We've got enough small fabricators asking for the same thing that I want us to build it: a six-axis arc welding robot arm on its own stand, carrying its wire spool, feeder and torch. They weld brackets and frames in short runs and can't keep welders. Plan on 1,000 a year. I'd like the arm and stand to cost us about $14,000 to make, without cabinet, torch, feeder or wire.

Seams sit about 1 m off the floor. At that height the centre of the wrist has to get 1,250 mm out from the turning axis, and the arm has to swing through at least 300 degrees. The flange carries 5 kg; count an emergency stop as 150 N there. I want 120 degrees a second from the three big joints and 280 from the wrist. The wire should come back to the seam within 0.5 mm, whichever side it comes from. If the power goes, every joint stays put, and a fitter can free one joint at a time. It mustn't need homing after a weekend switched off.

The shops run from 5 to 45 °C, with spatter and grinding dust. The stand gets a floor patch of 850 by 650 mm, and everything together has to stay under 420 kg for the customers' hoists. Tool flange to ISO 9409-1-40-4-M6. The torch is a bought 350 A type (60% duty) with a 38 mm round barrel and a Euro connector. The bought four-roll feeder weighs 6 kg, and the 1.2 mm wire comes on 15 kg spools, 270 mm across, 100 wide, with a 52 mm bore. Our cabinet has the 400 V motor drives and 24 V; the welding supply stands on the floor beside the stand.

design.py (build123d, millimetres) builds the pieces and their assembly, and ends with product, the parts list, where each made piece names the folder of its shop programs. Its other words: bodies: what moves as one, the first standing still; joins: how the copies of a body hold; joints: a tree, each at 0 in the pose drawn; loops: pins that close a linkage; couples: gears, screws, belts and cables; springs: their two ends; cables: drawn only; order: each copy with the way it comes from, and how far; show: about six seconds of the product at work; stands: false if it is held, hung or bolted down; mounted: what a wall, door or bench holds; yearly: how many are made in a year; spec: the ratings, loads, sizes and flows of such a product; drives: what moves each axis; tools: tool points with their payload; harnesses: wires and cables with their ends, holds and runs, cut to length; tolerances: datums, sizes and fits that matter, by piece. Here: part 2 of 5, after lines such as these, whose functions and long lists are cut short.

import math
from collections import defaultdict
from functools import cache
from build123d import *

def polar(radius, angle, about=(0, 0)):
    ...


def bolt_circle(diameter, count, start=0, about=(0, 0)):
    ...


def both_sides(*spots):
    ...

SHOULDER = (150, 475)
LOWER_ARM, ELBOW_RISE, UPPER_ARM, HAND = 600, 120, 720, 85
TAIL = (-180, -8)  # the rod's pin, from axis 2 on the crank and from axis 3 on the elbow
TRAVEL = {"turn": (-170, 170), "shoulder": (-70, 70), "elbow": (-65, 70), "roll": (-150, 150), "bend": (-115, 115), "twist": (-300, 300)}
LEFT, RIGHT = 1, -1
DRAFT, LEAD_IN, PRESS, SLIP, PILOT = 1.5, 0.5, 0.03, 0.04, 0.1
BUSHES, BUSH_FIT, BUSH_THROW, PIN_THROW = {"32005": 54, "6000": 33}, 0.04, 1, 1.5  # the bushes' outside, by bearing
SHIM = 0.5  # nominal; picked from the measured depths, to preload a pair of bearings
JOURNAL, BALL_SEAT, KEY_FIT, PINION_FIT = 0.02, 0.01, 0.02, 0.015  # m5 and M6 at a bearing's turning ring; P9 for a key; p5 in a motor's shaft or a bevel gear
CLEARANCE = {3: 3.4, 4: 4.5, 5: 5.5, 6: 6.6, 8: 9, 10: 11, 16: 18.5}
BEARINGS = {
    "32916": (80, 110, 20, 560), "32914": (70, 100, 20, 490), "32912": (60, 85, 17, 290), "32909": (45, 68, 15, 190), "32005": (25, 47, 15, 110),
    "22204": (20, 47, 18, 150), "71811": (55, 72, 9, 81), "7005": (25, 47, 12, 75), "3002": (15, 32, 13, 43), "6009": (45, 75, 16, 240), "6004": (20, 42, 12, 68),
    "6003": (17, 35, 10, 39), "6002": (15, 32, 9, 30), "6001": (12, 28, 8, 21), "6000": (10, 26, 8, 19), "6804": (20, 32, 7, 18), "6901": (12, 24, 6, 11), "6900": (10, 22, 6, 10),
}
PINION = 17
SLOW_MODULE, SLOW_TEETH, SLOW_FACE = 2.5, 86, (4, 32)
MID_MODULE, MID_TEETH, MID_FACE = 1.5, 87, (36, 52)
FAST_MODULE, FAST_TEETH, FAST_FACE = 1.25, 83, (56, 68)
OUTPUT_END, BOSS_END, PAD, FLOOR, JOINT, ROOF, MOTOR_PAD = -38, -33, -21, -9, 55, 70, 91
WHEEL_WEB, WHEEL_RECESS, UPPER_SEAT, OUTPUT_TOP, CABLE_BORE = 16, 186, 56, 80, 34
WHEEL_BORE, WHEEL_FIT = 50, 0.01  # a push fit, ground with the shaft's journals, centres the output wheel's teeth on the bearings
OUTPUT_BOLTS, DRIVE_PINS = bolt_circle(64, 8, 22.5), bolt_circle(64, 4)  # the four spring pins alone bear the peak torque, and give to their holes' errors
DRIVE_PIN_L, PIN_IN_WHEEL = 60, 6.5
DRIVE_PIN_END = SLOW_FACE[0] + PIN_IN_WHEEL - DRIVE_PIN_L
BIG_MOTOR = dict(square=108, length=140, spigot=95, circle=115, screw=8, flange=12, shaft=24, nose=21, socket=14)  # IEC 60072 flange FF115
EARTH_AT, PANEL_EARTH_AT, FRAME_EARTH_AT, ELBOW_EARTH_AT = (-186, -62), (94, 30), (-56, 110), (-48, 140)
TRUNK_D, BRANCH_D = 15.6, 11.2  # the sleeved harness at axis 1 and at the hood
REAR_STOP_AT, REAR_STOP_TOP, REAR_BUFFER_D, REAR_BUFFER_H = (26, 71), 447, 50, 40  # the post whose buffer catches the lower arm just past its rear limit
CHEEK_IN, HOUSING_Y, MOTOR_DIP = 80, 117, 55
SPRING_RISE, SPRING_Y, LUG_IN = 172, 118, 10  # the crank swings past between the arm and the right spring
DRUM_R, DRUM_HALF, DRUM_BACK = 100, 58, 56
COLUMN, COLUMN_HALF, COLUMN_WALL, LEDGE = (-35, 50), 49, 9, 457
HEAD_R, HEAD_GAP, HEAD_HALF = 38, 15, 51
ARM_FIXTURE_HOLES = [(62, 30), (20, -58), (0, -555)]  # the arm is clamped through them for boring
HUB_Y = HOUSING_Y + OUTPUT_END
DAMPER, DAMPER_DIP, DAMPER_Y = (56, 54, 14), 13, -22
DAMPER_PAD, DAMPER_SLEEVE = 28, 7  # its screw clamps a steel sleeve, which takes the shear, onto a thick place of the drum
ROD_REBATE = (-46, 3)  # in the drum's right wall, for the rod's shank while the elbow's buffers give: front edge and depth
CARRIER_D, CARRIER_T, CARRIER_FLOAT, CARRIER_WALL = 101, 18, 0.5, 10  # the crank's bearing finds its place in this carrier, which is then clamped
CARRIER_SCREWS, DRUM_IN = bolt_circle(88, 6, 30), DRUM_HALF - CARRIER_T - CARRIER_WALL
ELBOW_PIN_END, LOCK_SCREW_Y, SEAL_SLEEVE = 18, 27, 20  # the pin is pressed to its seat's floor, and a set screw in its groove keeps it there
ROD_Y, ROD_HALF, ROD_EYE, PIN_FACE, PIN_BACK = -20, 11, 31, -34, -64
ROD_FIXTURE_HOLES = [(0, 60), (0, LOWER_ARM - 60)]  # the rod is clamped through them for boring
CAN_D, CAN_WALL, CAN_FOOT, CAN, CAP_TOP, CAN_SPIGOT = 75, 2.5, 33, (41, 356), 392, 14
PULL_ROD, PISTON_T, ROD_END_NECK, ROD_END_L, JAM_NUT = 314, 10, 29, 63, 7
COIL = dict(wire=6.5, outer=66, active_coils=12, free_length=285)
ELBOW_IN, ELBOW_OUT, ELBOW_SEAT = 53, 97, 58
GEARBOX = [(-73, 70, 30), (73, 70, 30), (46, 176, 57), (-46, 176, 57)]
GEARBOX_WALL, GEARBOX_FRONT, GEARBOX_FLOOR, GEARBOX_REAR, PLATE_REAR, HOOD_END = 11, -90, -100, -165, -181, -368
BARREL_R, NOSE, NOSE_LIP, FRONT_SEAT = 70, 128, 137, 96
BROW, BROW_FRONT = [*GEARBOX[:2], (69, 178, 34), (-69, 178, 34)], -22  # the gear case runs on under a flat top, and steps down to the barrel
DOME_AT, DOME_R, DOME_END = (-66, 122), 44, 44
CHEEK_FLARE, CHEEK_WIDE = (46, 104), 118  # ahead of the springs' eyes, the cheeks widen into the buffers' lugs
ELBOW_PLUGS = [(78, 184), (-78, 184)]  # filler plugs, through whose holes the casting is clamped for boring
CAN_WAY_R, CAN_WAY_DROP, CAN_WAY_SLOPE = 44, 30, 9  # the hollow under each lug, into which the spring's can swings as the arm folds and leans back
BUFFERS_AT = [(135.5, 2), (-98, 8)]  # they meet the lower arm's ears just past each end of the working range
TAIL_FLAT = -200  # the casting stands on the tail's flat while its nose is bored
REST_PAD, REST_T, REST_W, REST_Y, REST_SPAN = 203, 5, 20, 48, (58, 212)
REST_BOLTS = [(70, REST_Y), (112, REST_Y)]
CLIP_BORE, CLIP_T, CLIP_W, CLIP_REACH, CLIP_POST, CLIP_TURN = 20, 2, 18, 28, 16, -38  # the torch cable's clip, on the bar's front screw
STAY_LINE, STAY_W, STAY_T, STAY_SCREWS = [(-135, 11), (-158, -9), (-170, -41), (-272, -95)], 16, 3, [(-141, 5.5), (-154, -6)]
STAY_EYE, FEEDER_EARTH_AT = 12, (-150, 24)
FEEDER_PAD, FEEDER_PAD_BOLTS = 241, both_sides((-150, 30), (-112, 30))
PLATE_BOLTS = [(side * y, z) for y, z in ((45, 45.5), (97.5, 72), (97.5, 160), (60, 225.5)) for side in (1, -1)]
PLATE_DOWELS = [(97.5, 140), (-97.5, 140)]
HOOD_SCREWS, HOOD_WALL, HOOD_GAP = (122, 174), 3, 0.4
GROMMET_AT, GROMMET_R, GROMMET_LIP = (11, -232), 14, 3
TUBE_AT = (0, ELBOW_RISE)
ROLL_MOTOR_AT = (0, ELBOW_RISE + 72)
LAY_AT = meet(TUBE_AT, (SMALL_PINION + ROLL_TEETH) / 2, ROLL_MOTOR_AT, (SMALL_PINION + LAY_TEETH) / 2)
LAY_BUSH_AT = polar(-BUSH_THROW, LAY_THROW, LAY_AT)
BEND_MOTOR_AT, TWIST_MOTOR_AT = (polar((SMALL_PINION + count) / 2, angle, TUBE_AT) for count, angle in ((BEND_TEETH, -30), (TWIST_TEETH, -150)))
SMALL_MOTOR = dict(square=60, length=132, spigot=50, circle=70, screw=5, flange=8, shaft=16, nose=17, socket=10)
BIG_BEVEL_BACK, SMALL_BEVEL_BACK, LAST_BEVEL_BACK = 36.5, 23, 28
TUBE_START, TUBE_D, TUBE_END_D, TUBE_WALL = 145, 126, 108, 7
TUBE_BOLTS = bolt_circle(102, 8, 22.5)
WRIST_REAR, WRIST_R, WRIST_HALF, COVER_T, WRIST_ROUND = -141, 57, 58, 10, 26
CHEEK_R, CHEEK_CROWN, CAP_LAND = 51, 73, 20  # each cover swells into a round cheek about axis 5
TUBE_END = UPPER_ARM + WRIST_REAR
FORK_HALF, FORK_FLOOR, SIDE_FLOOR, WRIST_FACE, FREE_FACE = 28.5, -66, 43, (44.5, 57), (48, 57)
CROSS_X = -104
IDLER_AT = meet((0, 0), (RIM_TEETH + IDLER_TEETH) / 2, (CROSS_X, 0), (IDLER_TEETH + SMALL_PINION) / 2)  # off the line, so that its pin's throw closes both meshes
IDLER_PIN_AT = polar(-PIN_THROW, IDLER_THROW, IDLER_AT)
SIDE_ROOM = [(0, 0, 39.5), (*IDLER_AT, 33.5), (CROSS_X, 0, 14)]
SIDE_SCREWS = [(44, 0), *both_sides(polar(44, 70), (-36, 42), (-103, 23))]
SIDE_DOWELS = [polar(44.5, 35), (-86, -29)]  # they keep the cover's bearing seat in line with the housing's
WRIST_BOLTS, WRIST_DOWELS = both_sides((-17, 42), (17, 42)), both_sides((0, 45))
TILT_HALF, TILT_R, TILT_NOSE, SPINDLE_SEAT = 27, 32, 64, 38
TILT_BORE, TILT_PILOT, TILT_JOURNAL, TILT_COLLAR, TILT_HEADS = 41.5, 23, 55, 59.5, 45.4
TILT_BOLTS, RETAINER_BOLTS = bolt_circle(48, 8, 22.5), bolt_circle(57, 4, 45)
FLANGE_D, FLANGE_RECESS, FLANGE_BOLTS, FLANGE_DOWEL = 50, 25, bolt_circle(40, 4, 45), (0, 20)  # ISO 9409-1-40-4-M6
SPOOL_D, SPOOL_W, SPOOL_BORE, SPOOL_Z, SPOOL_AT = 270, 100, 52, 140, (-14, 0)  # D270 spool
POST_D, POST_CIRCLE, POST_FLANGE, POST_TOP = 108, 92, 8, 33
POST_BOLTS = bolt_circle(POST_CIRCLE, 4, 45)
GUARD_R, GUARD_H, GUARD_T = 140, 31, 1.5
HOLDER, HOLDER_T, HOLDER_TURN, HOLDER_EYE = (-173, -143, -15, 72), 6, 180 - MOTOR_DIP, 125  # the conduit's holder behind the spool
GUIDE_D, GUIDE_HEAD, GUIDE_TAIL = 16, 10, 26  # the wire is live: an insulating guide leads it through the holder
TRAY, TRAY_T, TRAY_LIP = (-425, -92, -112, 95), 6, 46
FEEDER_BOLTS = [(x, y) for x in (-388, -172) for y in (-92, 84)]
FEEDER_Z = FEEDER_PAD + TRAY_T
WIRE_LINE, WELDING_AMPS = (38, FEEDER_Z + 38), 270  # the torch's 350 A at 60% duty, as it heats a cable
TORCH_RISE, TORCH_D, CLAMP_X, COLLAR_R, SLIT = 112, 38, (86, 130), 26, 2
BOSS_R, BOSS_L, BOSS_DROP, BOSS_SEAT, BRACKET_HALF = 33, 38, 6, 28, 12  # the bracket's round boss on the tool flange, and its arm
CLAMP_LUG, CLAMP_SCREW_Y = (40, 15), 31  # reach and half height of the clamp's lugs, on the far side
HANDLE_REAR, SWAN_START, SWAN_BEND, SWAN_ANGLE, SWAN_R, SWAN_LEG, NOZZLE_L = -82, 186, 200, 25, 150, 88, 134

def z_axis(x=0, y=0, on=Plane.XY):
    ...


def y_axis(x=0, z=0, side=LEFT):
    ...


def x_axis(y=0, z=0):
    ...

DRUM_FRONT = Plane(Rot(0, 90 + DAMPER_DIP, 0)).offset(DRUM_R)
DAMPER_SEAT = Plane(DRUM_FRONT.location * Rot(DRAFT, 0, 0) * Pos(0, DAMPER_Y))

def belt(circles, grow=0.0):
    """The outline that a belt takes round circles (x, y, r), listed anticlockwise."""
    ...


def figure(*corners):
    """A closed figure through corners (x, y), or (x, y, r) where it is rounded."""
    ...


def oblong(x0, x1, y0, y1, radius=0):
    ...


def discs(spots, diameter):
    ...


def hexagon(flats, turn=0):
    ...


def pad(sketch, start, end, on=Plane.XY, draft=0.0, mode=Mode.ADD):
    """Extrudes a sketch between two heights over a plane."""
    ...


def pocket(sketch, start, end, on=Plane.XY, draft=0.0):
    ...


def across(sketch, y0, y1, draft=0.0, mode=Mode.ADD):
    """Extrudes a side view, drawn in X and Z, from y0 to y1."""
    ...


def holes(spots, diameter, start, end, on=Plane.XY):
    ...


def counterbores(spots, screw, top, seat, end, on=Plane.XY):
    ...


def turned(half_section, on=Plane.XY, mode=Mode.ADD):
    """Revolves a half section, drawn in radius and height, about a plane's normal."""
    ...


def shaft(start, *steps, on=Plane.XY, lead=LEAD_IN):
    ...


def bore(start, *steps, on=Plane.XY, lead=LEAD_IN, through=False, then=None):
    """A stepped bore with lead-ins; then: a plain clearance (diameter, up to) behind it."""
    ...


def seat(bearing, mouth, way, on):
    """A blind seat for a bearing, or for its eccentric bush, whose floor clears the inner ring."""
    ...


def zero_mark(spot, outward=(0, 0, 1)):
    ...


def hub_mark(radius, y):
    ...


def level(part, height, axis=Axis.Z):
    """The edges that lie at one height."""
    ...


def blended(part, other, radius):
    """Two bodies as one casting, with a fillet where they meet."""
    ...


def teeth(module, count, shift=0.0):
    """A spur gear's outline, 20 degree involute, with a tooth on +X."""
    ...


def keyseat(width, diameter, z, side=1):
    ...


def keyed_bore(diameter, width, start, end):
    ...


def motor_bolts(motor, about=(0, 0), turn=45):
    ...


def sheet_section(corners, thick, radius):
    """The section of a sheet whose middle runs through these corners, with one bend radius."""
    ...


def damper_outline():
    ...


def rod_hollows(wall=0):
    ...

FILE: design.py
@cache
def lower_arm_body():
    rear, front = COLUMN
    with BuildSketch() as drum:
        Circle(DRUM_R)
        add(figure((-DRUM_BACK, -DRUM_BACK - 4, 50), (110, -DRUM_BACK - 4), (110, 110), (rear + 22, 110), (-DRUM_BACK, 30, 40)), mode=Mode.INTERSECT)
        fillet([v for v in drum.vertices() if abs(math.hypot(v.X, v.Y) - DRUM_R) < 0.01], 8)
    column = figure((rear, 0), (rear + 1.3, -COLUMN_HALF, 12), (front - 1.3, -COLUMN_HALF, 12), (front, 0), (front - 1.3, COLUMN_HALF, 12), (rear + 1.3, COLUMN_HALF, 12))
    ledge = belt([(0, LEDGE - 8, 8), (30, LEDGE - 34, 8), (62, LEDGE - 8, 8)])
    head = belt([(rear + 12, LEDGE - 12, 10), (24, LEDGE - 12, 10), (0, LOWER_ARM, HEAD_R)])
    lug = Rot(0, 0, TRAVEL["shoulder"][0] - 1) * Pos(REAR_STOP_AT[0] - SHOULDER[0], REAR_STOP_TOP + REAR_BUFFER_H - SHOULDER[1]) * oblong(-REAR_BUFFER_D / 2 - 2, REAR_BUFFER_D / 2 + 2, 0, 30, 4)
    with BuildPart() as body:
        for side in (LEFT, RIGHT):
            across(drum.sketch, 0, side * DRUM_HALF, DRAFT)
        fillet(level(body.part, DRUM_HALF, Axis.Y) + level(body.part, -DRUM_HALF, Axis.Y), 5)
        pad(column, 30, LEDGE - 4)
        for side in (LEFT, RIGHT):
            across(ledge, 0, side * (COLUMN_HALF + 1), DRAFT)
            across(head, 0, side * (COLUMN_HALF - 3), DRAFT)
            across(discs([(0, LOWER_ARM)], 60), side * 40, side * HEAD_HALF, 5)
        across(discs([(0, 0)], 98), DRUM_HALF, HUB_Y + 3, DRAFT)
        for side in (LEFT, RIGHT):
            across(rod_hollows(2), side * DRUM_HALF, 0, 2, Mode.SUBTRACT)
        across(lug, 0, REAR_STOP_AT[1] + REAR_BUFFER_D / 2, DRAFT)
    return body.part


@cache
def lower_arm_room():
    """The cable way: in at the back of the drum, up the column and out between the ears."""
    rear, front = COLUMN
    with BuildPart() as room:
        across(figure((-80, -80), (40, -80), (40, -48, 6), (80, -48, 10), (92, 0, 30), (76, 46, 30), (50, 72, 12), (-80, 72)), -DRUM_IN, 48)
        across(oblong(-80, ROD_REBATE[0], -80, 72), -DRUM_IN - ROD_REBATE[1], 0)
        pad(oblong(rear + COLUMN_WALL, front - COLUMN_WALL, COLUMN_WALL - COLUMN_HALF + 2, COLUMN_HALF - COLUMN_WALL, 6), 60, LEDGE - 26)
        across(figure((-20, LEDGE - 40), (30, LEDGE - 40), (30, LEDGE + 4), (60, LEDGE + 4), (60, LOWER_ARM + 60), (-60, LOWER_ARM + 60), (-60, LEDGE + 50), (-20, LEDGE + 50, 6)), -HEAD_GAP, HEAD_GAP)
        pocket(oblong(-DRUM_R / 2, DRUM_R / 2, -DRUM_HALF, DRUM_HALF), -DAMPER_PAD, 0, DRUM_FRONT)
        across(rod_hollows(COLUMN_WALL - 1), -DRUM_HALF, DRUM_HALF, mode=Mode.SUBTRACT)
    return room.part


ARM_TIE_SEAT = Plane((-20, 0, LEDGE + 28), x_dir=(0, 0, 1), z_dir=(1, 0, 0))
ARM_EARTH_SEAT = Plane(DRUM_FRONT.location * Pos(-14, 14, -DAMPER_PAD) * Rot(180, 0, 0))  # inside the drum


def make_lower_arm():
    with BuildPart() as arm:
        add(lower_arm_body())
        add(lower_arm_room(), mode=Mode.SUBTRACT)
        holes([(0, 0)], 8, 0, -DAMPER_PAD - 1, DAMPER_SEAT)
        holes([(0, 0)], 6, 0, -15, ARM_TIE_SEAT)
        holes([(0, 0)], 5, 0, -12, ARM_EARTH_SEAT)
        holes(ARM_FIXTURE_HOLES, 9, -DRUM_HALF, DRUM_HALF, y_axis())
        bore(HUB_Y + 3, (80 + SLIP, HUB_Y), on=y_axis())
        holes(OUTPUT_BOLTS, 8, HUB_Y, HUB_Y - 21, y_axis())
        holes(DRIVE_PINS, 8, HUB_Y, HOUSING_Y + DRIVE_PIN_END - 0.5, y_axis())
        hub_mark(48.5, HUB_Y - 7)
        bore(DRUM_HALF, (CARRIER_D + 2 * CARRIER_FLOAT, DRUM_HALF - CARRIER_T), on=y_axis(side=RIGHT))
        holes(CARRIER_SCREWS, 7, DRUM_HALF, DRUM_IN, y_axis(side=RIGHT))
        for side in (LEFT, RIGHT):
            bore(HEAD_HALF, (25 - PRESS, ELBOW_PIN_END), on=y_axis(0, LOWER_ARM, side), then=(14, HEAD_GAP))
            holes([(side * LOCK_SCREW_Y, LOWER_ARM)], 8, -HEAD_R - 1, 0, Plane.YZ)
    return arm.part


def make_bearing_carrier():
    with BuildPart() as carrier:
        shaft(-CARRIER_T, (CARRIER_D, 0))
        bore(0, (75 - BALL_SEAT, -16), (67, -CARRIER_T), through=True)
        holes(CARRIER_SCREWS, 6, 0, -CARRIER_T)
    return carrier.part


def damper_saddle():
    """The drum's round, on which the damper's back lies."""
    with BuildPart() as saddle:
        across(discs([(0, -DRUM_R)], 2 * DRUM_R), -DAMPER[1], DAMPER[1])
    return saddle.part


def make_damper():
    thick = DAMPER[2]
    with BuildPart() as damper:
        pad(damper_outline(), -5, thick, draft=3)
        fillet(level(damper.part, thick), 2)
        add(damper_saddle(), mode=Mode.SUBTRACT)
        pocket(discs([(0, 0)], 25.5), thick, DAMPER_SLEEVE + 0.7, draft=4)
        holes([(0, 0)], 16, -5, thick)
    return damper.part


CRANK_WEB = (-HUB_Y + 1, -DRUM_HALF - 3)


@cache
def crank_body():
    outer, inner = CRANK_WEB
    with BuildPart() as body:
        across(belt([(0, 0, 62), (*TAIL, 26)]), inner, outer, 3)
        across(discs([(0, 0)], 98), outer, -HUB_Y - 3, 5)
        across(discs([TAIL], 46), inner, PIN_FACE, 3)
    return body.part


def make_crank():
    with BuildPart() as crank:
        add(crank_body())
        shaft(CRANK_WEB[1], (52, -DRUM_HALF), (45, 16 - DRUM_HALF), on=y_axis(), lead=0)
        chamfer(level(crank.part, 16 - DRUM_HALF, Axis.Y), LEAD_IN)
        bore(-HUB_Y - 3, (80 + SLIP, -HUB_Y), on=y_axis())
        holes(OUTPUT_BOLTS + DRIVE_PINS, 8, -HUB_Y, CRANK_WEB[1], y_axis())
        hub_mark(61.5, middle(CRANK_WEB))
        bore(PIN_FACE, (20, PIN_BACK), on=y_axis(*TAIL))
        holes([(0, 0)], 25, CRANK_WEB[0], PIN_BACK, y_axis(*TAIL))
    return crank.part


@cache
def rod_body():
    with BuildPart() as body:
        for side in (LEFT, RIGHT):
            across(discs([(0, 0), (0, LOWER_ARM)], 2 * ROD_EYE), 0, side * ROD_HALF, 3)
            across(oblong(-13, 13, 0, LOWER_ARM), 0, min(side * ROD_HALF, ROD_HALF - 2), 12)
    return body.part


def make_parallel_rod():
    with BuildPart() as rod:
        add(rod_body())
        for z in (0, LOWER_ARM):
            bore(ROD_HALF, (47 - PRESS, -9), on=y_axis(0, z), then=(41, -ROD_HALF))
        holes(ROD_FIXTURE_HOLES, CLEARANCE[6], -ROD_HALF, ROD_HALF, Plane.XZ)
    return rod.part


def make_rod_pin():
    with BuildPart() as pin:
        shaft(PIN_BACK, (20 + PRESS, PIN_FACE), (26, ROD_Y - 9), (20, ROD_Y + 7), (18.4, ROD_Y + 9), (20, ROD_Y + 16))
        holes([(0, 0)], 8, PIN_BACK, PIN_BACK + 18)
    return pin.part


# ---------------------------------------------------------------- elbow housing

CHEEK = [(-126, 100, 16), (-126, 34, 16), (-70, 12, 20), (72, 17, 40), (164, -17, 16), (116, 100, 16)]
CHEEK_WEB = [(0, 0, 42), (134, -2, 24), (70, 60, 12), (-100, 56, 14)]
LUG_POCKET = [(62, 32, 6), (124, 44, 6), (106, 86, 6), (62, 86, 6)]


def elbow_case(inset=0):
    """The gear case, or the room in its front."""
    with BuildPart() as case:
        loft([(Plane.YZ.offset(x) * belt(outline, -inset)).face() for x, outline in ((GEARBOX_FRONT, GEARBOX), (BROW_FRONT - inset, BROW))], ruled=True)
        fillet(level(case.part, BROW_FRONT - inset, Axis.X), 4 if inset else 12)
        if not inset:
            pad(belt(GEARBOX), GEARBOX_REAR, GEARBOX_FRONT, Plane.YZ)
    return case.part


def elbow_barrel(inset=0):
    with BuildPart() as barrel:
        turned(figure((0, GEARBOX_REAR + 20), (BARREL_R + 3 - inset, GEARBOX_REAR + 20), (BARREL_R - inset, NOSE_LIP - inset, 6), (0, NOSE_LIP - inset)), x_axis(*TUBE_AT))
    return barrel.part


def elbow_dome(inset=0):
    rear, r, tip = GEARBOX_FLOOR + 3 * inset, DOME_R - inset, DOME_END - inset
    with BuildPart() as dome:
        turned(figure((0, rear), (r - 12, rear), (r + 4, tip, r - 4), (0, tip)), x_axis(*DOME_AT))
    return dome.part


def cheek_plan(side, inset=0):
    narrow, wide = side * (ELBOW_OUT - inset), side * (CHEEK_WIDE - inset)
    return figure((-140, 0), (-140, narrow), (CHEEK_FLARE[0], narrow, 60), (CHEEK_FLARE[1], wide, 60), (180, wide), (180, 0))


def elbow_cheek(side):
    with BuildPart() as cheek:
        across(figure(*CHEEK), side * ELBOW_IN, side * (CHEEK_WIDE + 1), DRAFT)
        pad(cheek_plan(side), -40, ELBOW_RISE, mode=Mode.INTERSECT)
        outer = [edge for face in cheek.faces() if side * face.normal_at().Y > 0.5 for edge in face.edges()]
        fillet([edge for edge in outer if outer.count(edge) == 1], 9)
        fillet(level(cheek.part, side * ELBOW_IN, Axis.Y), 4)
    return cheek.part


@cache
def lug_pockets():
    """They take the weight out of the cheeks' lugs, from the inner side."""
    with BuildPart() as pockets:
        for side in (LEFT, RIGHT):
            with BuildPart():
                across(figure(*LUG_POCKET), side * (ELBOW_IN - 12), side * CHEEK_WIDE)
                pad(cheek_plan(side, GEARBOX_WALL + 2), -40, ELBOW_RISE, mode=Mode.INTERSECT)
        holes([TUBE_AT], 2 * BARREL_R + 6, 0, NOSE_LIP, Plane.YZ)
    return pockets.part


@cache
def elbow_body():
    upper = blended(blended(elbow_barrel(), elbow_dome(), 14), elbow_case(), 9)
    fork = blended(blended(elbow_barrel(0.4), elbow_cheek(RIGHT), 8), elbow_cheek(LEFT), 8)
    with BuildPart() as body:
        add(upper)
        add(fork)
        for side in (LEFT, RIGHT):
            holes([(0, 0)], 2 * CAN_WAY_R, 0, 200, Plane(Pos(0, side * (CHEEK_WIDE + 1), -CAN_WAY_DROP) * Rot(0, 90 - CAN_WAY_SLOPE, 0)))
            fillet(body.edges(Select.NEW), 5)
            across(belt(CHEEK_WEB), side * ELBOW_IN, side * (SPRING_Y - CAN_D / 2 - 3), DRAFT)  # thin where the spring's can passes
            across(discs([(0, 0)], 68), side * ELBOW_IN, side * ELBOW_OUT, DRAFT)
            across(belt([(*BUFFERS_AT[1], 16), (-72, 38, 24)]), side * ELBOW_IN, side * (ELBOW_IN + 24), DRAFT)
        add(lug_pockets(), mode=Mode.SUBTRACT)
        across(belt([(*TAIL, 25), (-116, 44, 24)]), PIN_FACE, PIN_BACK, DRAFT)
        pad(oblong(GEARBOX_REAR + 4, GEARBOX_FLOOR - 3, -42, 42, 8), FEEDER_PAD - 10, FEEDER_PAD, draft=5)
        for spot in REST_BOLTS:
            turned(figure((0, 146), (14, 146), (REST_W / 2, REST_PAD, 1), (0, REST_PAD)), z_axis(*spot))
    return body.part


@cache
def elbow_room():
    with BuildPart() as room:
        add([elbow_case(GEARBOX_WALL), elbow_dome(GEARBOX_WALL)])
        pocket(belt([(*LAY_AT, 23), (0, LAY_AT[1], 24)]), GEARBOX_FLOOR, GEARBOX_FRONT + 6, Plane.YZ, 5)  # the bosses of the layshaft's seat and the tube's
        pocket(discs([TUBE_AT], 112), GEARBOX_FLOOR, -76, Plane.YZ, 5)
        turned(figure((0, GEARBOX_FLOOR), (38, GEARBOX_FLOOR), (38, -60), (61, -50), (60, 76, 10), (45, 88), (45, NOSE_LIP), (0, NOSE_LIP)), x_axis(*TUBE_AT))
        with BuildPart() as gears:
            pad(belt(GEARBOX, -GEARBOX_WALL), GEARBOX_REAR, GEARBOX_FLOOR, Plane.YZ)
            fillet(level(gears.part, GEARBOX_FLOOR, Axis.X), 3)
    return room.part

def make_elbow_housing():
    with BuildPart() as housing:
        add(elbow_body())
        add(elbow_room(), mode=Mode.SUBTRACT)
        pocket(oblong(-80, 0, -40, 30), TAIL_FLAT, TAIL_FLAT - 10, Plane.YZ)
        bore(NOSE_LIP, (120, NOSE), (100, FRONT_SEAT), on=x_axis(*TUBE_AT))
        bore(GEARBOX_FLOOR, (85, GEARBOX_FLOOR + 17), on=x_axis(*TUBE_AT))
        seat("6000", GEARBOX_FLOOR, 1, x_axis(*LAY_BUSH_AT))
        holes(PLATE_BOLTS, 5, GEARBOX_REAR, GEARBOX_REAR + 13, Plane.YZ)
        holes(PLATE_DOWELS, 5, GEARBOX_REAR, GEARBOX_REAR + 6, Plane.YZ)
        holes(ELBOW_PLUGS, CLEARANCE[8], GEARBOX_FLOOR, GEARBOX_FRONT, Plane.YZ)
        holes(ELBOW_PLUGS, 10, BROW_FRONT - GEARBOX_WALL, BROW_FRONT, Plane.YZ)
        holes(FEEDER_PAD_BOLTS, 8, FEEDER_PAD, sum(GEARBOX[2][1:]) - GEARBOX_WALL)  # tapped through the gear room's roof
        holes(REST_BOLTS, 8, REST_PAD, REST_PAD - 17)
        holes([*STAY_SCREWS, FEEDER_EARTH_AT], 5, -PIN_BACK, -PIN_BACK - 12, Plane.XZ)
        holes([(0, 0)], 6, 0, -11, ELBOW_TIE_SEAT)
        bore(PIN_BACK, (20, PIN_FACE), on=y_axis(*TAIL), lead=0)
        for side in (LEFT, RIGHT):
            bore(ELBOW_OUT, (47, ELBOW_SEAT), on=y_axis(side=side), then=(40, ELBOW_IN))
            for spot in BUFFERS_AT:
                holes([(0, 0)], 12, CHEEK_WIDE, ELBOW_IN, y_axis(*spot, side))
        zero_mark((NOSE - 1, 0, ELBOW_RISE + BARREL_R))
    return housing.part


ELBOW_TIE_SEAT = Plane((-128, 14, GEARBOX[0][1] - GEARBOX[0][2]), x_dir=(1, 0, 0), z_dir=(0, 0, -1))
SMALL_MOTORS_AT = {"roll": ROLL_MOTOR_AT, "bend": BEND_MOTOR_AT, "twist": TWIST_MOTOR_AT}
PLATE_PLUG = (-62, 176)
HOOD_SCREW_Z = (GEARBOX_REAR + PLATE_REAR) / 2 - 1


def make_motor_plate():
    """Closes the elbow's gear room; its Z is the upper arm's X"""
    with BuildPart() as plate:
        pad(belt(GEARBOX), PLATE_REAR, GEARBOX_REAR)
        seat("6001", GEARBOX_REAR, -1, z_axis(*TUBE_AT))
        seat("6000", GEARBOX_REAR, -1, z_axis(*LAY_BUSH_AT))
        for spot in SMALL_MOTORS_AT.values():
            bore(PLATE_REAR, (SMALL_MOTOR["spigot"], PLATE_REAR + 5), (21, GEARBOX_REAR), on=z_axis(*spot))
            holes(motor_bolts(SMALL_MOTOR, spot), 5, PLATE_REAR, PLATE_REAR + 10)
        counterbores(PLATE_BOLTS, 5, PLATE_REAR, PLATE_REAR + 6, GEARBOX_REAR)
        holes(PLATE_DOWELS, 5, GEARBOX_REAR, GEARBOX_REAR - 7)
        holes([PLATE_PLUG], 10, PLATE_REAR, GEARBOX_REAR)
        holes([ELBOW_EARTH_AT], 5, PLATE_REAR, PLATE_REAR + 10)
        for side in (LEFT, RIGHT):
            holes([(y, HOOD_SCREW_Z) for y in HOOD_SCREWS], 4, side * 104, side * 94, Plane.YZ)
    return plate.part


HOOD_RIM = GEARBOX_REAR - 2


@cache
def hood_form(inset):
    with BuildPart() as form:
        pad(belt(GEARBOX, HOOD_WALL + HOOD_GAP - inset), HOOD_RIM, HOOD_END + inset, draft=1)
        fillet(level(form.part, HOOD_END + inset), 16 - inset)
    return form.part


GROMMET_SEAT = Plane(Pos(GROMMET_AT[0], GEARBOX[0][1] - GEARBOX[0][2] - HOOD_GAP, HOOD_RIM) * Rot(1, 0, 0) * Pos(0, 0, GROMMET_AT[1] - HOOD_RIM) * Rot(90, 0, 0))


def grommet_outline(r, length):
    """Round at the harness, and widening toward the hood's rim."""
    return belt([(0, 0, r), (0, 100, r + 7)]) & oblong(-2 * r, 2 * r, -2 * r, length)


@cache
def hood_notch():
    with BuildPart() as notch:
        pad(grommet_outline(GROMMET_R, HOOD_RIM - GROMMET_AT[1] + 1), -2, HOOD_WALL + 12, GROMMET_SEAT)
    return notch.part


def make_hood_grommet():
    """Fills the hood's notch up to the motor plate; it is slit with a knife to go round the harness, which is potted there"""
    length = PLATE_REAR - GROMMET_AT[1] + 0.3
    with BuildPart() as grommet:
        pad(grommet_outline(GROMMET_R + 0.2, length), 0, HOOD_WALL)
        for face, lip in ((0, -GROMMET_LIP), (HOOD_WALL, GROMMET_LIP)):
            pad(grommet_outline(GROMMET_R + GROMMET_LIP, length), face, face + lip)
        holes([(0, 0)], BRANCH_D, -GROMMET_LIP, HOOD_WALL + GROMMET_LIP)
    return grommet.part


def make_motor_hood():
    with BuildPart() as hood:
        add(hood_form(0))
        add(hood_form(HOOD_WALL), mode=Mode.SUBTRACT)
        add(hood_notch(), mode=Mode.SUBTRACT)  # the harness comes in here
        holes([(y, HOOD_SCREW_Z) for y in HOOD_SCREWS], CLEARANCE[4], -110, 110, Plane.YZ)
    return hood.part


# ---------------------------------------------------------------- upper arm and wrist

@cache
def tube_form(inset):
    """A slim cone along Z with a flat on each side."""
    start, end = (TUBE_START + 24, TUBE_END - 22) if inset else (TUBE_START, TUBE_END)
    with BuildPart() as form:
        turned(figure((0, start), (TUBE_D / 2 - inset, start), (TUBE_END_D / 2 - 1 - inset, TUBE_END - 60, 300), (TUBE_END_D / 2 - inset, end), (0, end)))
        for side in (LEFT, RIGHT):
            flat = [(side * (x - inset), *rest) for x, *rest in ((66, 165), (57, 200, 60), (46, TUBE_END - 50, 40), (58, TUBE_END - 14), (80, TUBE_END - 14), (80, 165))]
            across(figure(*flat), -70, 70, mode=Mode.SUBTRACT)
    return form.part


def make_arm_tube():
    with BuildPart() as tube:
        add(tube_form(0))
        add(tube_form(TUBE_WALL), mode=Mode.SUBTRACT)
        bore(TUBE_START, (70, TUBE_START + 24))
        bore(TUBE_END, (42, TUBE_END - 12), then=(37, TUBE_END - 22))
        holes(TUBE_BOLTS, 8, TUBE_START, TUBE_START + 16)
        holes(WRIST_BOLTS, 6, TUBE_END, TUBE_END - 15)
        holes(WRIST_DOWELS, 5, TUBE_END, TUBE_END - 6)
        zero_mark((0, TUBE_D / 2, TUBE_START + 6), (0, 1, 0))
    return tube.part


@cache
def wrist_form():
    """Housing and covers as one rounded body."""
    full = WRIST_HALF + COVER_T
    with BuildPart() as form:
        for side in (LEFT, RIGHT):
            across(belt([(0, 0, WRIST_R + 1), (-150, 0, WRIST_R)]), 0, side * full, DRAFT)
        fillet(level(form.part, full, Axis.Y) + level(form.part, -full, Axis.Y), WRIST_ROUND)
        turned(figure((0, WRIST_REAR), (TUBE_END_D / 2, WRIST_REAR), (67.5, -122, 12), (82, -40), (82, 80), (0, 80)), x_axis(), Mode.INTERSECT)
    return form.part


@cache
def wrist_body():
    with BuildPart() as body:
        add(wrist_form())
        pad(oblong(WRIST_REAR, 80, -WRIST_HALF, WRIST_HALF), -80, 80, mode=Mode.INTERSECT)
    return body.part


@cache
def wrist_room():
    """The bevel gears' chamber and the fork's slot."""
    with BuildPart() as room:
        pad(oblong(-35, 35, -34.5, 34.5, 3), WRIST_REAR - 30, FORK_FLOOR - 4.5, Plane.YZ)
        pad(oblong(FORK_FLOOR, 85, -FORK_HALF, FORK_HALF, 4), -75, 75)
    return room.part


def side_room():
    with BuildSketch() as room:
        for x, y, radius in SIDE_ROOM:
            add(discs([(x, y)], 2 * radius))
    return room.sketch


def make_wrist_housing():
    with BuildPart() as housing:
        add(wrist_body())
        add(wrist_room(), mode=Mode.SUBTRACT)
        for side in (LEFT, RIGHT):
            on = y_axis(side=side)
            pocket(side_room(), WRIST_HALF, SIDE_FLOOR, on)
            bore(SIDE_FLOOR, (72, SIDE_FLOOR - 9), (63, FORK_HALF), on=on)
            bore(SIDE_FLOOR, (24, SIDE_FLOOR - 6), on=z_axis(CROSS_X, 0, on), then=(22, 34))
            holes([IDLER_PIN_AT], 10, SIDE_FLOOR, SIDE_FLOOR - 6, on)
            holes(SIDE_DOWELS, 4, WRIST_HALF, WRIST_HALF - 6, on)
            holes(SIDE_SCREWS, 4, WRIST_HALF, WRIST_HALF - 9, on)
        counterbores(WRIST_BOLTS, 6, FORK_FLOOR, FORK_FLOOR - 7, WRIST_REAR, Plane.YZ)
        holes(WRIST_DOWELS, 5, WRIST_REAR, WRIST_REAR + 7, Plane.YZ)
        zero_mark((0, FORK_HALF + 6, WRIST_R))
    return housing.part


@cache
def wrist_cover_body():
    with BuildPart() as body:
        add(y_axis().to_local_coords(wrist_form()))
        pad(belt([(0, 0, CHEEK_R + 4), (CROSS_X + 32, 0, CHEEK_R + 7)]), WRIST_HALF, CHEEK_CROWN, draft=10, mode=Mode.INTERSECT)
        pad(figure((-140, -26), (60, -90), (60, 90), (-140, 26)), WRIST_HALF, CHEEK_CROWN, draft=10, mode=Mode.INTERSECT)  # leaves a land on the tail's rim
        turned(figure((0, WRIST_HALF), (CHEEK_R + 1, WRIST_HALF), (CHEEK_R - 5, CHEEK_CROWN - 4.5, 14), (CAP_LAND + 3, CHEEK_CROWN, 30), (0, CHEEK_CROWN)))
    return body.part


def make_wrist_cover():
    top = CHEEK_CROWN
    with BuildPart() as cover:
        add(wrist_cover_body())
        seat("6900", WRIST_HALF, 1, z_axis(CROSS_X, 0))
        holes([IDLER_AT], 40, WRIST_HALF, WRIST_HALF + 1.5)
        holes([IDLER_PIN_AT], 10, WRIST_HALF, WRIST_HALF + 6)
        holes(SIDE_DOWELS, 4, WRIST_HALF, WRIST_HALF + 4.5)
        counterbores(SIDE_SCREWS, 4, top, WRIST_HALF + 3, WRIST_HALF)
        bore(top, (32, WRIST_HALF))  # grease filler, shut by a sealing cap
    return cover.part


@cache
def tilt_body(half=TILT_HALF):
    with BuildPart() as body:
        for side in (LEFT, RIGHT):
            across(discs([(0, 0)], 2 * TILT_R + 2), 0, side * half, DRAFT)
        pad(discs([(0, 0)], 2 * TILT_R), 0, TILT_NOSE, Plane.YZ)
        pad(oblong(-40, TILT_NOSE, -half, half), -40, 40, mode=Mode.INTERSECT)
    return body.part


def make_tilt_housing():
    with BuildPart() as housing:
        add(tilt_body())
        bore(TILT_HALF, (TILT_BORE, -TILT_HALF), on=y_axis(), through=True)
        bore(TILT_NOSE, (47, SPINDLE_SEAT - SHIM), on=x_axis(), then=(42.5, 11))
        for side in (LEFT, RIGHT):
            holes(TILT_BOLTS, 4, TILT_HALF, TILT_HALF - 7.7, y_axis(side=side))
        zero_mark((0, TILT_HALF - 12, TILT_R + 0.5))
        holes(RETAINER_BOLTS, 3, TILT_NOSE, TILT_NOSE - 8, Plane.YZ)
    return housing.part


# ---------------------------------------------------------------- welding equipment

def make_spool_post():
    with BuildPart() as post:
        shaft(0, (POST_D, POST_FLANGE), (50, POST_TOP))
        holes([(0, 0)], 16, 0, POST_TOP)
        holes(POST_BOLTS, CLEARANCE[6], 0, POST_FLANGE)
    return post.part


GUARD_LINE, GUARD_BEND = [(26, GUARD_T / 2), (GUARD_R - 4, GUARD_T / 2), (GUARD_R - GUARD_T / 2, GUARD_H)], 26


def make_spool_guard():
    with BuildPart() as guard:
        turned(sheet_section(GUARD_LINE, GUARD_T, GUARD_BEND))
        holes(POST_BOLTS, CLEARANCE[6], 0, GUARD_T)
    return guard.part


HOLDER_LINE = [(HOLDER[2], HOLDER_T / 2), (HOLDER[3], HOLDER_T / 2), (HOLDER[3], HOLDER_EYE + 15)]


def holder_foot():
    with BuildSketch() as foot:
        Circle(POST_D / 2)
        add(oblong(HOLDER[1], 0, HOLDER[2], -HOLDER[2]))
        add(discs(bolt_circle(POST_CIRCLE, 4, 45 - HOLDER_TURN), CLEARANCE[6]), mode=Mode.SUBTRACT)
    return foot.sketch


def make_conduit_holder():
    with BuildPart() as holder:
        pad(sheet_section(HOLDER_LINE, HOLDER_T, 2 * HOLDER_T), *HOLDER[:2], Plane.YZ)
        pad(holder_foot(), 0, HOLDER_T)
        across(discs([(sum(HOLDER[:2]) / 2, HOLDER_EYE)], GUIDE_D + 0.5), 0, 2 * HOLDER[3], mode=Mode.SUBTRACT)
    return holder.part


def make_wire_guide():
    """Its trumpet takes the wire from a full or an empty spool; the conduit plugs into its tail."""
    with BuildPart() as guide:
        shaft(-GUIDE_HEAD, (30, 0), (GUIDE_D, GUIDE_TAIL - 8), (13, GUIDE_TAIL))
        turned(figure((0, -GUIDE_HEAD), (13.5, -GUIDE_HEAD), (2, -2, 14), (2, GUIDE_TAIL), (0, GUIDE_TAIL)), mode=Mode.SUBTRACT)
    return guide.part


def make_hub_axle():
    with BuildPart() as axle:
        shaft(-30, (16, -10), (30, -7), (20, 96), (30, 102))
    return axle.part


def make_hub_drum():
    with BuildPart() as drum:
        shaft(-7, (90, 0), (SPOOL_BORE - 0.4, SPOOL_W), (48, SPOOL_W + 8))
        bore(-7, (20.1, 96), (34, SPOOL_W + 8), lead=0)
    return drum.part


def make_hub_nut():
    with BuildPart() as nut:
        shaft(SPOOL_W, (74, SPOOL_W + 8), lead=1.5)
        holes([(0, 0)], 48, SPOOL_W, SPOOL_W + 8)
        holes(bolt_circle(80, 8), 14, SPOOL_W, SPOOL_W + 8)
    return nut.part


def make_spool():
    with BuildPart() as spool:
        shaft(0, (SPOOL_D, 5), (150, SPOOL_W - 5), (SPOOL_D, SPOOL_W), lead=1.5)
        holes([(0, 0)], SPOOL_BORE, 0, SPOOL_W)
        for inner, outer, ribs, depth in ((38, 70, 3, 46), (78, 128, 6, 2.5)):
            with BuildSketch() as bays:
                Circle(outer)
                Circle(inner, mode=Mode.SUBTRACT)
                for k in range(ribs):
                    Rectangle(SPOOL_D, 4, rotation=180 * k / ribs, mode=Mode.SUBTRACT)
            pocket(bays.sketch, 0, depth)
            pocket(bays.sketch, SPOOL_W, SPOOL_W - depth)
    return spool.part


def make_wire_coil():
    with BuildPart() as coil:
        turned(oblong(75, SPOOL_D / 2 - 7, 5, SPOOL_W - 5))
    return coil.part


TRAY_LINE = [(TRAY[3], TRAY_T / 2), (TRAY[2] - TRAY_T / 2, TRAY_T / 2), (TRAY[2] - TRAY_T / 2, -TRAY_LIP)]


def make_feeder_tray():
    with BuildPart() as tray:
        pad(sheet_section(TRAY_LINE, TRAY_T, 2 * TRAY_T), TRAY[0], TRAY[1], Plane.YZ)
        holes(FEEDER_PAD_BOLTS, CLEARANCE[8], 0, TRAY_T)
        holes(FEEDER_BOLTS, 6, 0, TRAY_T)
    return tray.part


FEEDER_PORTS = {"gas": (-410, -138, 12), "current": (-372, -138, 26), "control": (-335, -138, 18)}
FEEDER_INLET, FEEDER_OUTLET, TORCH_PLUG_END = -345, -125, -15
FEED_LINE, FEED_MOTOR_AT, ROLL_D, ROLL_PAIRS = (WIRE_LINE[0], WIRE_LINE[1] - FEEDER_Z), (-214, 51), 32, (-262, -218)
CROSS_TUBE = (-150, 27, -104)  # x, z and its end
FITTING_STUD, STRIP_SEAT, STRIP_EAR, STRIP_SCREWS = 10, 10, 3, both_sides((0, 32))
KNOBS_AT, KNOB_SEAT, VALVE_TOP, STRIP_AT, FEEDER_EARTH = (-300, -180), 84, 30, (-292, -44), (-306, -106, 9)


def make_wire_feeder():
    """Base, drive plate, gear motor, levers and lid."""
    (y, z), motor, line = FEED_LINE, y_axis(*FEED_MOTOR_AT), x_axis(*FEED_LINE)
    stud, socket = FEEDER_PORTS["current"][:2], FEEDER_PORTS["control"][:2]
    with BuildPart() as feeder:
        pad(figure((-400, 94, 8), (-400, -108, 4), (-428, -108, 8), (-428, -156, 12), (-316, -156, 12), (-316, -102, 8), (-162, -102, 8), (-162, 94, 8)), 0, 4)
        holes(FEEDER_BOLTS, CLEARANCE[6], 0, 4)
        across(figure((-322, 4), (-165, 4), (-165, 96, 40), (-322, 82, 24)), 14, y - 10)  # drive plate
        turned(figure((0, 14), (36, 14), (36, 6), (46, 6, 3), (46, -12), (44.5, -12), (44.5, -15), (46, -15), (46, -44), (44.5, -44), (44.5, -47), (46, -47),
                      (46, -62, 9), (18, -66), (17, -76, 3), (0, -76)), motor)
        pad(discs(bolt_circle(60, 4, 45), 8), -60, -68, motor)  # the motor's tie screws
        for x in ROLL_PAIRS:
            across(discs([(x, z + side * ROLL_D / 2) for side in (1, -1)], 10), y - 10, y + 12)  # the rolls' axles
        for roll, knob in zip(ROLL_PAIRS, KNOBS_AT):
            across(belt([(roll, KNOB_SEAT - 6, 6), (knob, KNOB_SEAT - 6, 5)]), y - 12, y + 9)  # pressure lever and its tie rod
            shaft(4, (8, KNOB_SEAT - 12), (20, KNOB_SEAT), (8, KNOB_SEAT + FITTING_STUD), on=z_axis(knob, y), lead=1)
        shaft(-196, (14, -172), (30, -140), (44, FEEDER_OUTLET), (36, FEEDER_OUTLET + 12), on=line)  # outlet guide and Euro central socket
        shaft(-284, (12, -310), (24, -324), (18, FEEDER_INLET), on=line)
        shaft(y, (12, 6), (24, -66), (12, CROSS_TUBE[2]), (10, CROSS_TUBE[2] - FITTING_STUD), on=y_axis(*CROSS_TUBE[:2]), lead=1.5)  # current and gas reach the socket through this tube
        across(figure((-290, 36, 10), (-70, 28, 8), (-42, 34, 6), (-42, 54, 8), (-210, 76, 40), (-290, 76, 10)), 64, 68)  # lid over the rolls and the torch's plug
        across(discs([(-240, 62), (-190, 62)], 8), y - 10, 64)
        shaft(4, (30, 14), (22, 18), (10, 40), on=z_axis(*stud), lead=1)  # current terminal with its nut and bar
        pad(hexagon(17), 22, 31, z_axis(*stud))
        pad(sheet_section([(stud[0], stud[1] - 10), (stud[0], -20), (-320, 20)], 16, 30), 18, 22)
        shaft(4, (28, 10), (22, 30), (26, 42), (14, 50), on=z_axis(*socket), lead=1)  # control socket
        shaft(-340, (22, -304), (14, -292), on=x_axis(-92, 14), lead=1)  # gland of the motor's lead
        shaft(-96, (12, FEEDER_EARTH[1]), on=y_axis(*FEEDER_EARTH[::2]))  # the base's earth lead leaves here
        for port_x, port_y, d in FEEDER_PORTS.values():
            pad(discs([(port_x, port_y)], d), 2, -14)
        pad(discs([FEEDER_PORTS["gas"][:2]], 20), 2, -9)
        holes([FEEDER_PORTS["gas"][:2]], 10, 4, 3 - FITTING_STUD)
        pad(oblong(-12, 12, -38, 38, 3), 4, STRIP_SEAT, z_axis(*STRIP_AT))
        holes(STRIP_SCREWS, 4, STRIP_SEAT, 1, z_axis(*STRIP_AT))
    return feeder.part


def make_feed_roll():
    with BuildPart() as roll:
        shaft(-10, (ROLL_D - 0.7, -1), (ROLL_D - 1.2, 1), (ROLL_D - 0.7, 8), (18, 12))
        holes([(0, 0)], 10, -10, 12)
    return roll.part


def make_pressure_knob():
    with BuildPart() as knob:
        turned(figure((0, 0), (9, 0), (9, 14), (14, 17), (13, 38, 4), (0, 38)))
        holes(bolt_circle(31, 8), 7, 18, 38)
        holes([(0, 0)], 8, 0, FITTING_STUD + 2)
    return knob.part


def make_gas_valve():
    with BuildPart() as valve:
        pad(hexagon(24), 4, 12)
        shaft(4 - FITTING_STUD, (10, 12), (26, VALVE_TOP), (10, VALVE_TOP + FITTING_STUD), lead=1)
        shaft(0, (14, 24), (9, 40), on=y_axis(0, 21))
    return valve.part


def make_valve_coil():
    with BuildPart() as coil:
        shaft(0, (30, 28), (12, 34), lead=2)
        pad(oblong(-9, 9, 10, 28, 2), 6, 22)
        holes([(0, 0)], 10, 0, FITTING_STUD + 2)
    return coil.part


def make_gas_union():
    with BuildPart() as union:
        pad(hexagon(19), 0, 12)
        shaft(12, (14, 18), (17, 28), lead=1)
        holes([(0, 0)], 10, 0, FITTING_STUD + 1)
    return union.part


def make_terminal_strip():
    with BuildPart() as strip:
        pad(oblong(-7, 7, -37, 37, 3), 0, STRIP_EAR)
        pad(oblong(-11, 11, -27, 27, 2), 0, 8)
        with BuildSketch(Plane.XY.offset(8)):
            with GridLocations(12, 10.5, 2, 5):
                Circle(4)
        extrude(amount=7)
        holes(STRIP_SCREWS, CLEARANCE[4], 0, STRIP_EAR)
    return strip.part


def make_torch_plug():
    with BuildPart() as plug:
        turned(figure((0, FEEDER_OUTLET), (23, FEEDER_OUTLET), (23, -100), (20, -96), (20, -60), (14, TORCH_PLUG_END), (0, TORCH_PLUG_END)))
        holes([(0, 0)], 36, FEEDER_OUTLET, FEEDER_OUTLET + 13)
    return plug.part


CLAMP_SCREWS = [(CLAMP_X[0] + 13, CLAMP_SCREW_Y), (CLAMP_X[1] - 13, CLAMP_SCREW_Y)]
BRACKET_SIDE = [(20, -28), (37, -28), (CLAMP_X[1] - 3, 64, 24), (CLAMP_X[1] - 3, TORCH_RISE), (CLAMP_X[0] + 3, TORCH_RISE), (CLAMP_X[0] + 3, 76, 20), (52, 34, 30), (20, 22)]


@cache
def bracket_body():
    (rear, front), (reach, half) = CLAMP_X, CLAMP_LUG
    with BuildPart() as body:
        for side in (LEFT, RIGHT):
            across(figure(*BRACKET_SIDE), 0, side * BRACKET_HALF, 2)
        fillet(level(body.part, BRACKET_HALF, Axis.Y) + level(body.part, -BRACKET_HALF, Axis.Y), 4)
        turned(figure((0, 0), (BOSS_R, 0), (BOSS_R, BOSS_L, 8), (0, BOSS_L + 3)), x_axis(0, -BOSS_DROP))
        turned(figure((0, rear - 1), (COLLAR_R - 2, rear + 0.3), (COLLAR_R, rear + 3, 4), (COLLAR_R, front - 3, 4), (COLLAR_R - 2, front), (0, front)), x_axis(0, TORCH_RISE))
        across(oblong(rear + 4, front - 4, TORCH_RISE - half, TORCH_RISE + half, 4), 0, reach, DRAFT)
        fillet(level(body.part, reach, Axis.Y), 2)
    return body.part


def make_torch_bracket():
    reach, half = CLAMP_LUG
    with BuildPart() as bracket:
        add(bracket_body())
        bore(CLAMP_X[1], (TORCH_D, CLAMP_X[0] - 1), on=x_axis(0, TORCH_RISE))
        pocket(oblong(*CLAMP_X, 0, reach), TORCH_RISE - SLIT / 2, TORCH_RISE + SLIT / 2)  # the clamp's slit
        counterbores(CLAMP_SCREWS, 6, TORCH_RISE + COLLAR_R, TORCH_RISE + half - 6, TORCH_RISE)
        holes(CLAMP_SCREWS, 6, TORCH_RISE, TORCH_RISE - half)
        counterbores(FLANGE_BOLTS, 6, CLAMP_X[1], BOSS_SEAT, 0, Plane.YZ)
        holes([FLANGE_DOWEL], 6, 0, 9, Plane.YZ)
        bore(0, (FLANGE_RECESS, 5), on=x_axis())
    return bracket.part


def make_centring_ring():
    with BuildPart() as ring:
        shaft(-5, (FLANGE_RECESS - SLIP, 4.8))
        bore(-5, (15, 4.8), through=True)
    return ring.part


def make_torch_handle():
    with BuildPart() as handle:
        turned(figure((0, HANDLE_REAR), (14, HANDLE_REAR), (16, -50), (21, -20, 30), (21, CLAMP_X[0]), (TORCH_D / 2, CLAMP_X[0]), (TORCH_D / 2, 166), (16, 170), (16, SWAN_START), (0, SWAN_START)))
    return handle.part


SWAN_KNEE = polar(SWAN_R, 90 - SWAN_ANGLE, (SWAN_BEND, -SWAN_R))
SWAN_END = polar(SWAN_LEG, -SWAN_ANGLE, SWAN_KNEE)


def make_torch_neck():
    with BuildPart() as neck:
        with BuildLine(Plane.XZ) as path:
            Line((SWAN_START, 0), (SWAN_BEND, 0))
            RadiusArc((SWAN_BEND, 0), SWAN_KNEE, SWAN_R)
            Line(SWAN_KNEE, SWAN_END)
        sweep(Plane.YZ.offset(SWAN_START) * discs([(0, 0)], 22), path.wire())
    return neck.part


def make_gas_nozzle():
    with BuildPart() as nozzle:
        turned(figure((0, 0), (11.5, 0), (11.5, 14), (9.5, 16), (9.5, 50), (12.5, 52), (12.5, NOZZLE_L - 30), (9, NOZZLE_L - 10), (7.5, NOZZLE_L - 10), (9, NOZZLE_L - 36),
                      (4, NOZZLE_L - 36), (3, NOZZLE_L - 11), (0.6, NOZZLE_L - 11), (0.6, NOZZLE_L), (0, NOZZLE_L)))
    return nozzle.part


def make_lead_stay():
    """The flat arm behind the elbow, to which the spare length of the feeder's earth lead is tied."""
    with BuildPart() as stay:
        pad(sheet_section(STAY_LINE, STAY_W, STAY_W), 0, STAY_T)
        pad(discs(STAY_LINE[-1:], STAY_W + STAY_EYE), 0, STAY_T)
        holes(STAY_LINE[-1:], STAY_EYE + 1, 0, STAY_T)
        holes(STAY_SCREWS, CLEARANCE[5], 0, STAY_T)
    return stay.part


def make_cable_rest():
    """Carries the torch cable's clip, and keeps the cable off the turning tube."""
    with BuildPart() as rest:
        pad(oblong(*REST_SPAN, REST_Y - REST_W / 2, REST_Y + REST_W / 2, 4), 0, REST_T)
        holes(REST_BOLTS, CLEARANCE[8], 0, REST_T)
    return rest.part


def make_rest_cap():
    half, wall, grip = REST_W / 2, 2.5, 0.1
    with BuildPart() as cap:
        pad(oblong(-18, wall, -half - wall, half + wall), -wall, REST_T + wall)
        fillet(cap.edges(), 2)
        pocket(oblong(-18, 0, grip - half, half - grip), grip, REST_T - grip)
    return cap.part


CLIP_EYE = (-CLIP_REACH, CLIP_BORE / 2 + CLIP_T)


def make_hose_clip():
    with BuildPart() as clip:
        pad(oblong(-CLIP_W / 2, CLIP_W / 2, -CLIP_REACH, 10, 4), 0, CLIP_T)
        shaft(-CLIP_W / 2 - 1, (CLIP_BORE + 3 * CLIP_T, CLIP_W / 2 + 1), on=x_axis(*CLIP_EYE), lead=1)
        bore(-CLIP_W / 2 - 1, (CLIP_BORE, CLIP_W / 2 + 1), on=x_axis(*CLIP_EYE), lead=1, through=True)
        holes([(0, 0)], 8.4, 0, CLIP_T)
    return clip.part


# ---------------------------------------------------------------- gears and shafts of axes 1, 2 and 3

def middle(face):
    return (face[0] + face[1]) / 2


def wider(face, more):
    return face[0] - more, face[1] + more


def make_output_shaft():
    with BuildPart() as output:
        shaft(OUTPUT_END, (80, -21), (80 + JOURNAL, 0), (88, SLOW_FACE[0]), (WHEEL_BORE - WHEEL_FIT, UPPER_SEAT - SHIM), (45 + JOURNAL, OUTPUT_TOP))
        bore(OUTPUT_END, (CABLE_BORE, OUTPUT_TOP), lead=2, through=True)
        holes(OUTPUT_BOLTS, 8.4, OUTPUT_END, SLOW_FACE[0])
        holes(DRIVE_PINS, 8, OUTPUT_END, SLOW_FACE[0])
    return output.part


def make_output_wheel():
    with BuildPart() as wheel:
        pad(teeth(SLOW_MODULE, SLOW_TEETH), *SLOW_FACE)
        bore(SLOW_FACE[1], (WHEEL_RECESS, WHEEL_WEB), (WHEEL_BORE, SLOW_FACE[0]), through=True)
        holes(OUTPUT_BOLTS, 8.4, *SLOW_FACE)
        holes(DRIVE_PINS, 8, SLOW_FACE[0], SLOW_FACE[0] + PIN_IN_WHEEL + 0.7)  # blind, so that no oil runs out through the pins
    return wheel.part


def eccentric_bush(bearing):
    """Its bore lies off toward +X; the hole in its thick side clocks it on the press tool."""
    _, inside, width, _ = BEARINGS[bearing]
    outside = BUSHES[bearing]
    with BuildPart() as bush:
        shaft(-width, (outside + BUSH_FIT, 0))
        bore(0, (inside, -width), on=z_axis(BUSH_THROW))
        holes([((BUSH_THROW - (inside + outside) / 2) / 2, 0)], 2, 0, -3)
    return bush.part


def make_slow_bush():
    return eccentric_bush("32005")


def make_roll_bush():
    return eccentric_bush("6000")


SLOW_PINION, MID_PINION, FAST_PINION = (wider(face, 2) for face in (SLOW_FACE, MID_FACE, FAST_FACE))


def make_slow_layshaft():
    with BuildPart() as layshaft:
        shaft(-15, (25 + JOURNAL, 0), (31, SLOW_PINION[0]), (35, MID_FACE[0]), (30 + PRESS, MID_FACE[1] + 1), (29, ROOF - SHIM), (25 + JOURNAL, ROOF + 15))
        pad(teeth(SLOW_MODULE, PINION), *SLOW_PINION)
        keyseat(8, 30, middle(MID_FACE))
    return layshaft.part

def make_middle_wheel():
    with BuildPart() as wheel:
        pad(teeth(MID_MODULE, MID_TEETH), *MID_FACE)
        keyed_bore(30, 8, *MID_FACE)
        holes(bolt_circle(82, 6, 30), 25, *MID_FACE)
    return wheel.part


def make_fast_layshaft():
    with BuildPart() as layshaft:
        shaft(-9, (15, 0), (20, MID_PINION[0]), (21.4, FAST_FACE[0]), (18 + PRESS, ROOF), (15, ROOF + 9))
        pad(teeth(MID_MODULE, PINION), *MID_PINION)
        keyseat(6, 18, middle(FAST_FACE))
    return layshaft.part


def make_input_wheel():
    with BuildPart() as wheel:
        pad(teeth(FAST_MODULE, FAST_TEETH), *FAST_FACE)
        keyed_bore(18, 6, *FAST_FACE)
        holes(bolt_circle(62, 6, 30), 22, *FAST_FACE)
    return wheel.part


def make_motor_pinion():
    with BuildPart() as pinion:
        pad(teeth(FAST_MODULE, PINION), *FAST_PINION)
        shaft(FAST_FACE[1], (BIG_MOTOR["socket"] + PINION_FIT, FAST_PINION[1] + 26))
    return pinion.part


# ---------------------------------------------------------------- balancing springs and elbow pivot

CAN_BORE = CAN_D - 2 * CAN_WALL
CAN_SCREW_Z = (CAN[0] + CAN_SPIGOT / 2, CAN[1] - CAN_SPIGOT / 2)


def can_screw_seats(z):
    return [Plane(Rot(0, 0, angle) * Pos(CAN_D / 2, 0, z) * Rot(0, 90, 0)) for angle in (30, 150, 210, 330)]


def make_spring_can():
    with BuildPart() as can:
        turned(oblong(CAN_BORE / 2, CAN_D / 2, *CAN))
        for on in can_screw_seats(CAN_SCREW_Z[0]) + can_screw_seats(CAN_SCREW_Z[1]):
            holes([(0, 0)], 5.3, 0, -CAN_WALL - 1, on)
    return can.part


def make_can_foot():
    with BuildPart() as foot:
        shaft(CAN_FOOT, (CAN_D, CAN[0]), (CAN_BORE - 0.4, CAN[0] + CAN_SPIGOT))
        holes([(0, 0)], 14, CAN_FOOT, CAN[0] + CAN_SPIGOT)
        holes([(0, 24)], 4.5, CAN_FOOT, CAN[0] + CAN_SPIGOT)  # vent
        for on in can_screw_seats(CAN_SCREW_Z[0]):
            holes([(0, 0)], 5, 0, -14, on)
    return foot.part


def make_can_cap():
    start, r = CAN[1] - CAN_SPIGOT, CAN_BORE / 2 - 0.2
    with BuildPart() as cap:
        turned(figure((0, start), (r - LEAD_IN, start), (r, start + LEAD_IN), (r, CAN[1]), (CAN_D / 2, CAN[1]), (CAN_D / 2, CAN[1] + 10, 20), (17, CAP_TOP), (0, CAP_TOP)))
        bore(start, (23, CAP_TOP - 12), (21, CAP_TOP), through=True)
        for on in can_screw_seats(CAN_SCREW_Z[1]):
            holes([(0, 0)], 5, 0, -14, on)
    return cap.part


def make_pull_rod():
    with BuildPart() as rod:
        pad(discs([(0, 0)], 20), 0, PULL_ROD)
        holes([(0, 0)], 10, 0, 18)
        holes([(0, 0)], 14, PULL_ROD, PULL_ROD - 38)
    return rod.part


def make_spring_plate():
    with BuildPart() as plate:
        shaft(-PISTON_T, (CAN_BORE - 0.8, 0), (COIL["outer"] - 2 * COIL["wire"] - 1, 6))
        bore(6, (20.2, 0), (CLEARANCE[10], -PISTON_T))
    return plate.part


def make_balancing_coil():
    with BuildPart() as coil:
        turned(oblong(COIL["outer"] / 2 - COIL["wire"], COIL["outer"] / 2, 0, COIL_LENGTH))
    return coil.part


def make_rod_end():
    with BuildPart() as end:
        across(discs([(0, 0)], 40), -5, 5)
        shaft(16, (14, ROD_END_L))
        holes([(0, 0)], 22.1, -8, 8, Plane.XZ)
    return end.part


def make_rod_end_ball():
    with BuildPart() as ball:
        turned(oblong(7.5, 11, -6, 6))
    return ball.part


LUG_OUT = HOUSING_Y + JOINT


def make_anchor_pin():
    with BuildPart() as pin:
        shaft(SPRING_Y - 19, (12, SPRING_Y - 9), (9.4, SPRING_Y - 5.5), (15 - SLIP, SPRING_Y + 6), (20 + PRESS, LUG_OUT - 4), (24, LUG_OUT - 0.5))  # the lifting ear shuts its head in
    return pin.part


ELBOW_NUT = ELBOW_SEAT + BEARINGS["32005"][2] + SEAL_SLEEVE
ELBOW_THREAD, LOCK_GROOVE = (ELBOW_NUT - 1, SPRING_Y - 8), (22, 5.6)  # M25 x 1.5, for the locknut that preloads the bearing


def make_elbow_pin():
    root, width = LOCK_GROOVE
    with BuildPart() as pin:
        shaft(ELBOW_PIN_END, (25 + JOURNAL, LOCK_SCREW_Y - width / 2), (root, LOCK_SCREW_Y + width / 2), (25 + JOURNAL, ELBOW_SEAT + 15), (25, ELBOW_THREAD[0] - 2.5),
              (22.7, ELBOW_THREAD[0]), (25, ELBOW_THREAD[1]), (21, SPRING_Y - 6))
        bore(SPRING_Y - 6, (15, SPRING_Y - 20))
        holes([(0, 0)], 8, SPRING_Y - 20, SPRING_Y - 39)
    return pin.part


def make_eye_bush():
    with BuildPart() as bush:
        shaft(SPRING_Y - 19, (15 - SLIP, SPRING_Y + 6), (22, SPRING_Y + 9))
        holes([(0, 0)], 8.4, SPRING_Y - 19, SPRING_Y + 9)
    return bush.part


# ---------------------------------------------------------------- gears and shafts of axes 4, 5 and 6

ROLL_FACE, LAY_FACE, BEND_FACE, TWIST_FACE = (-117, -103), (-163, -154), (-142, -134), (-152, -144)
LAY_PINION, CROSS_PINION = (-118, -102), wider(WRIST_FACE, 0.5)
SHAFT_REAR, ROLL_KEY = -131, -109
LAY_JOURNAL = 10  # h5: pushed into its bearings by hand
TAKE_UP = 1.5  # wheel and rear cone stand this far off their steps, so the locknut preloads the tube's bearings; it is set by their drag
BEND_HUB, TWIST_HUB = (BEND_FACE[0], SHAFT_REAR - 1), (TWIST_FACE[1] - 14, TWIST_FACE[1])
BIG_BEVEL_KEY, SMALL_BEVEL_KEY = BIG_BEVEL_BACK - 4.5, SMALL_BEVEL_BACK - 4.5
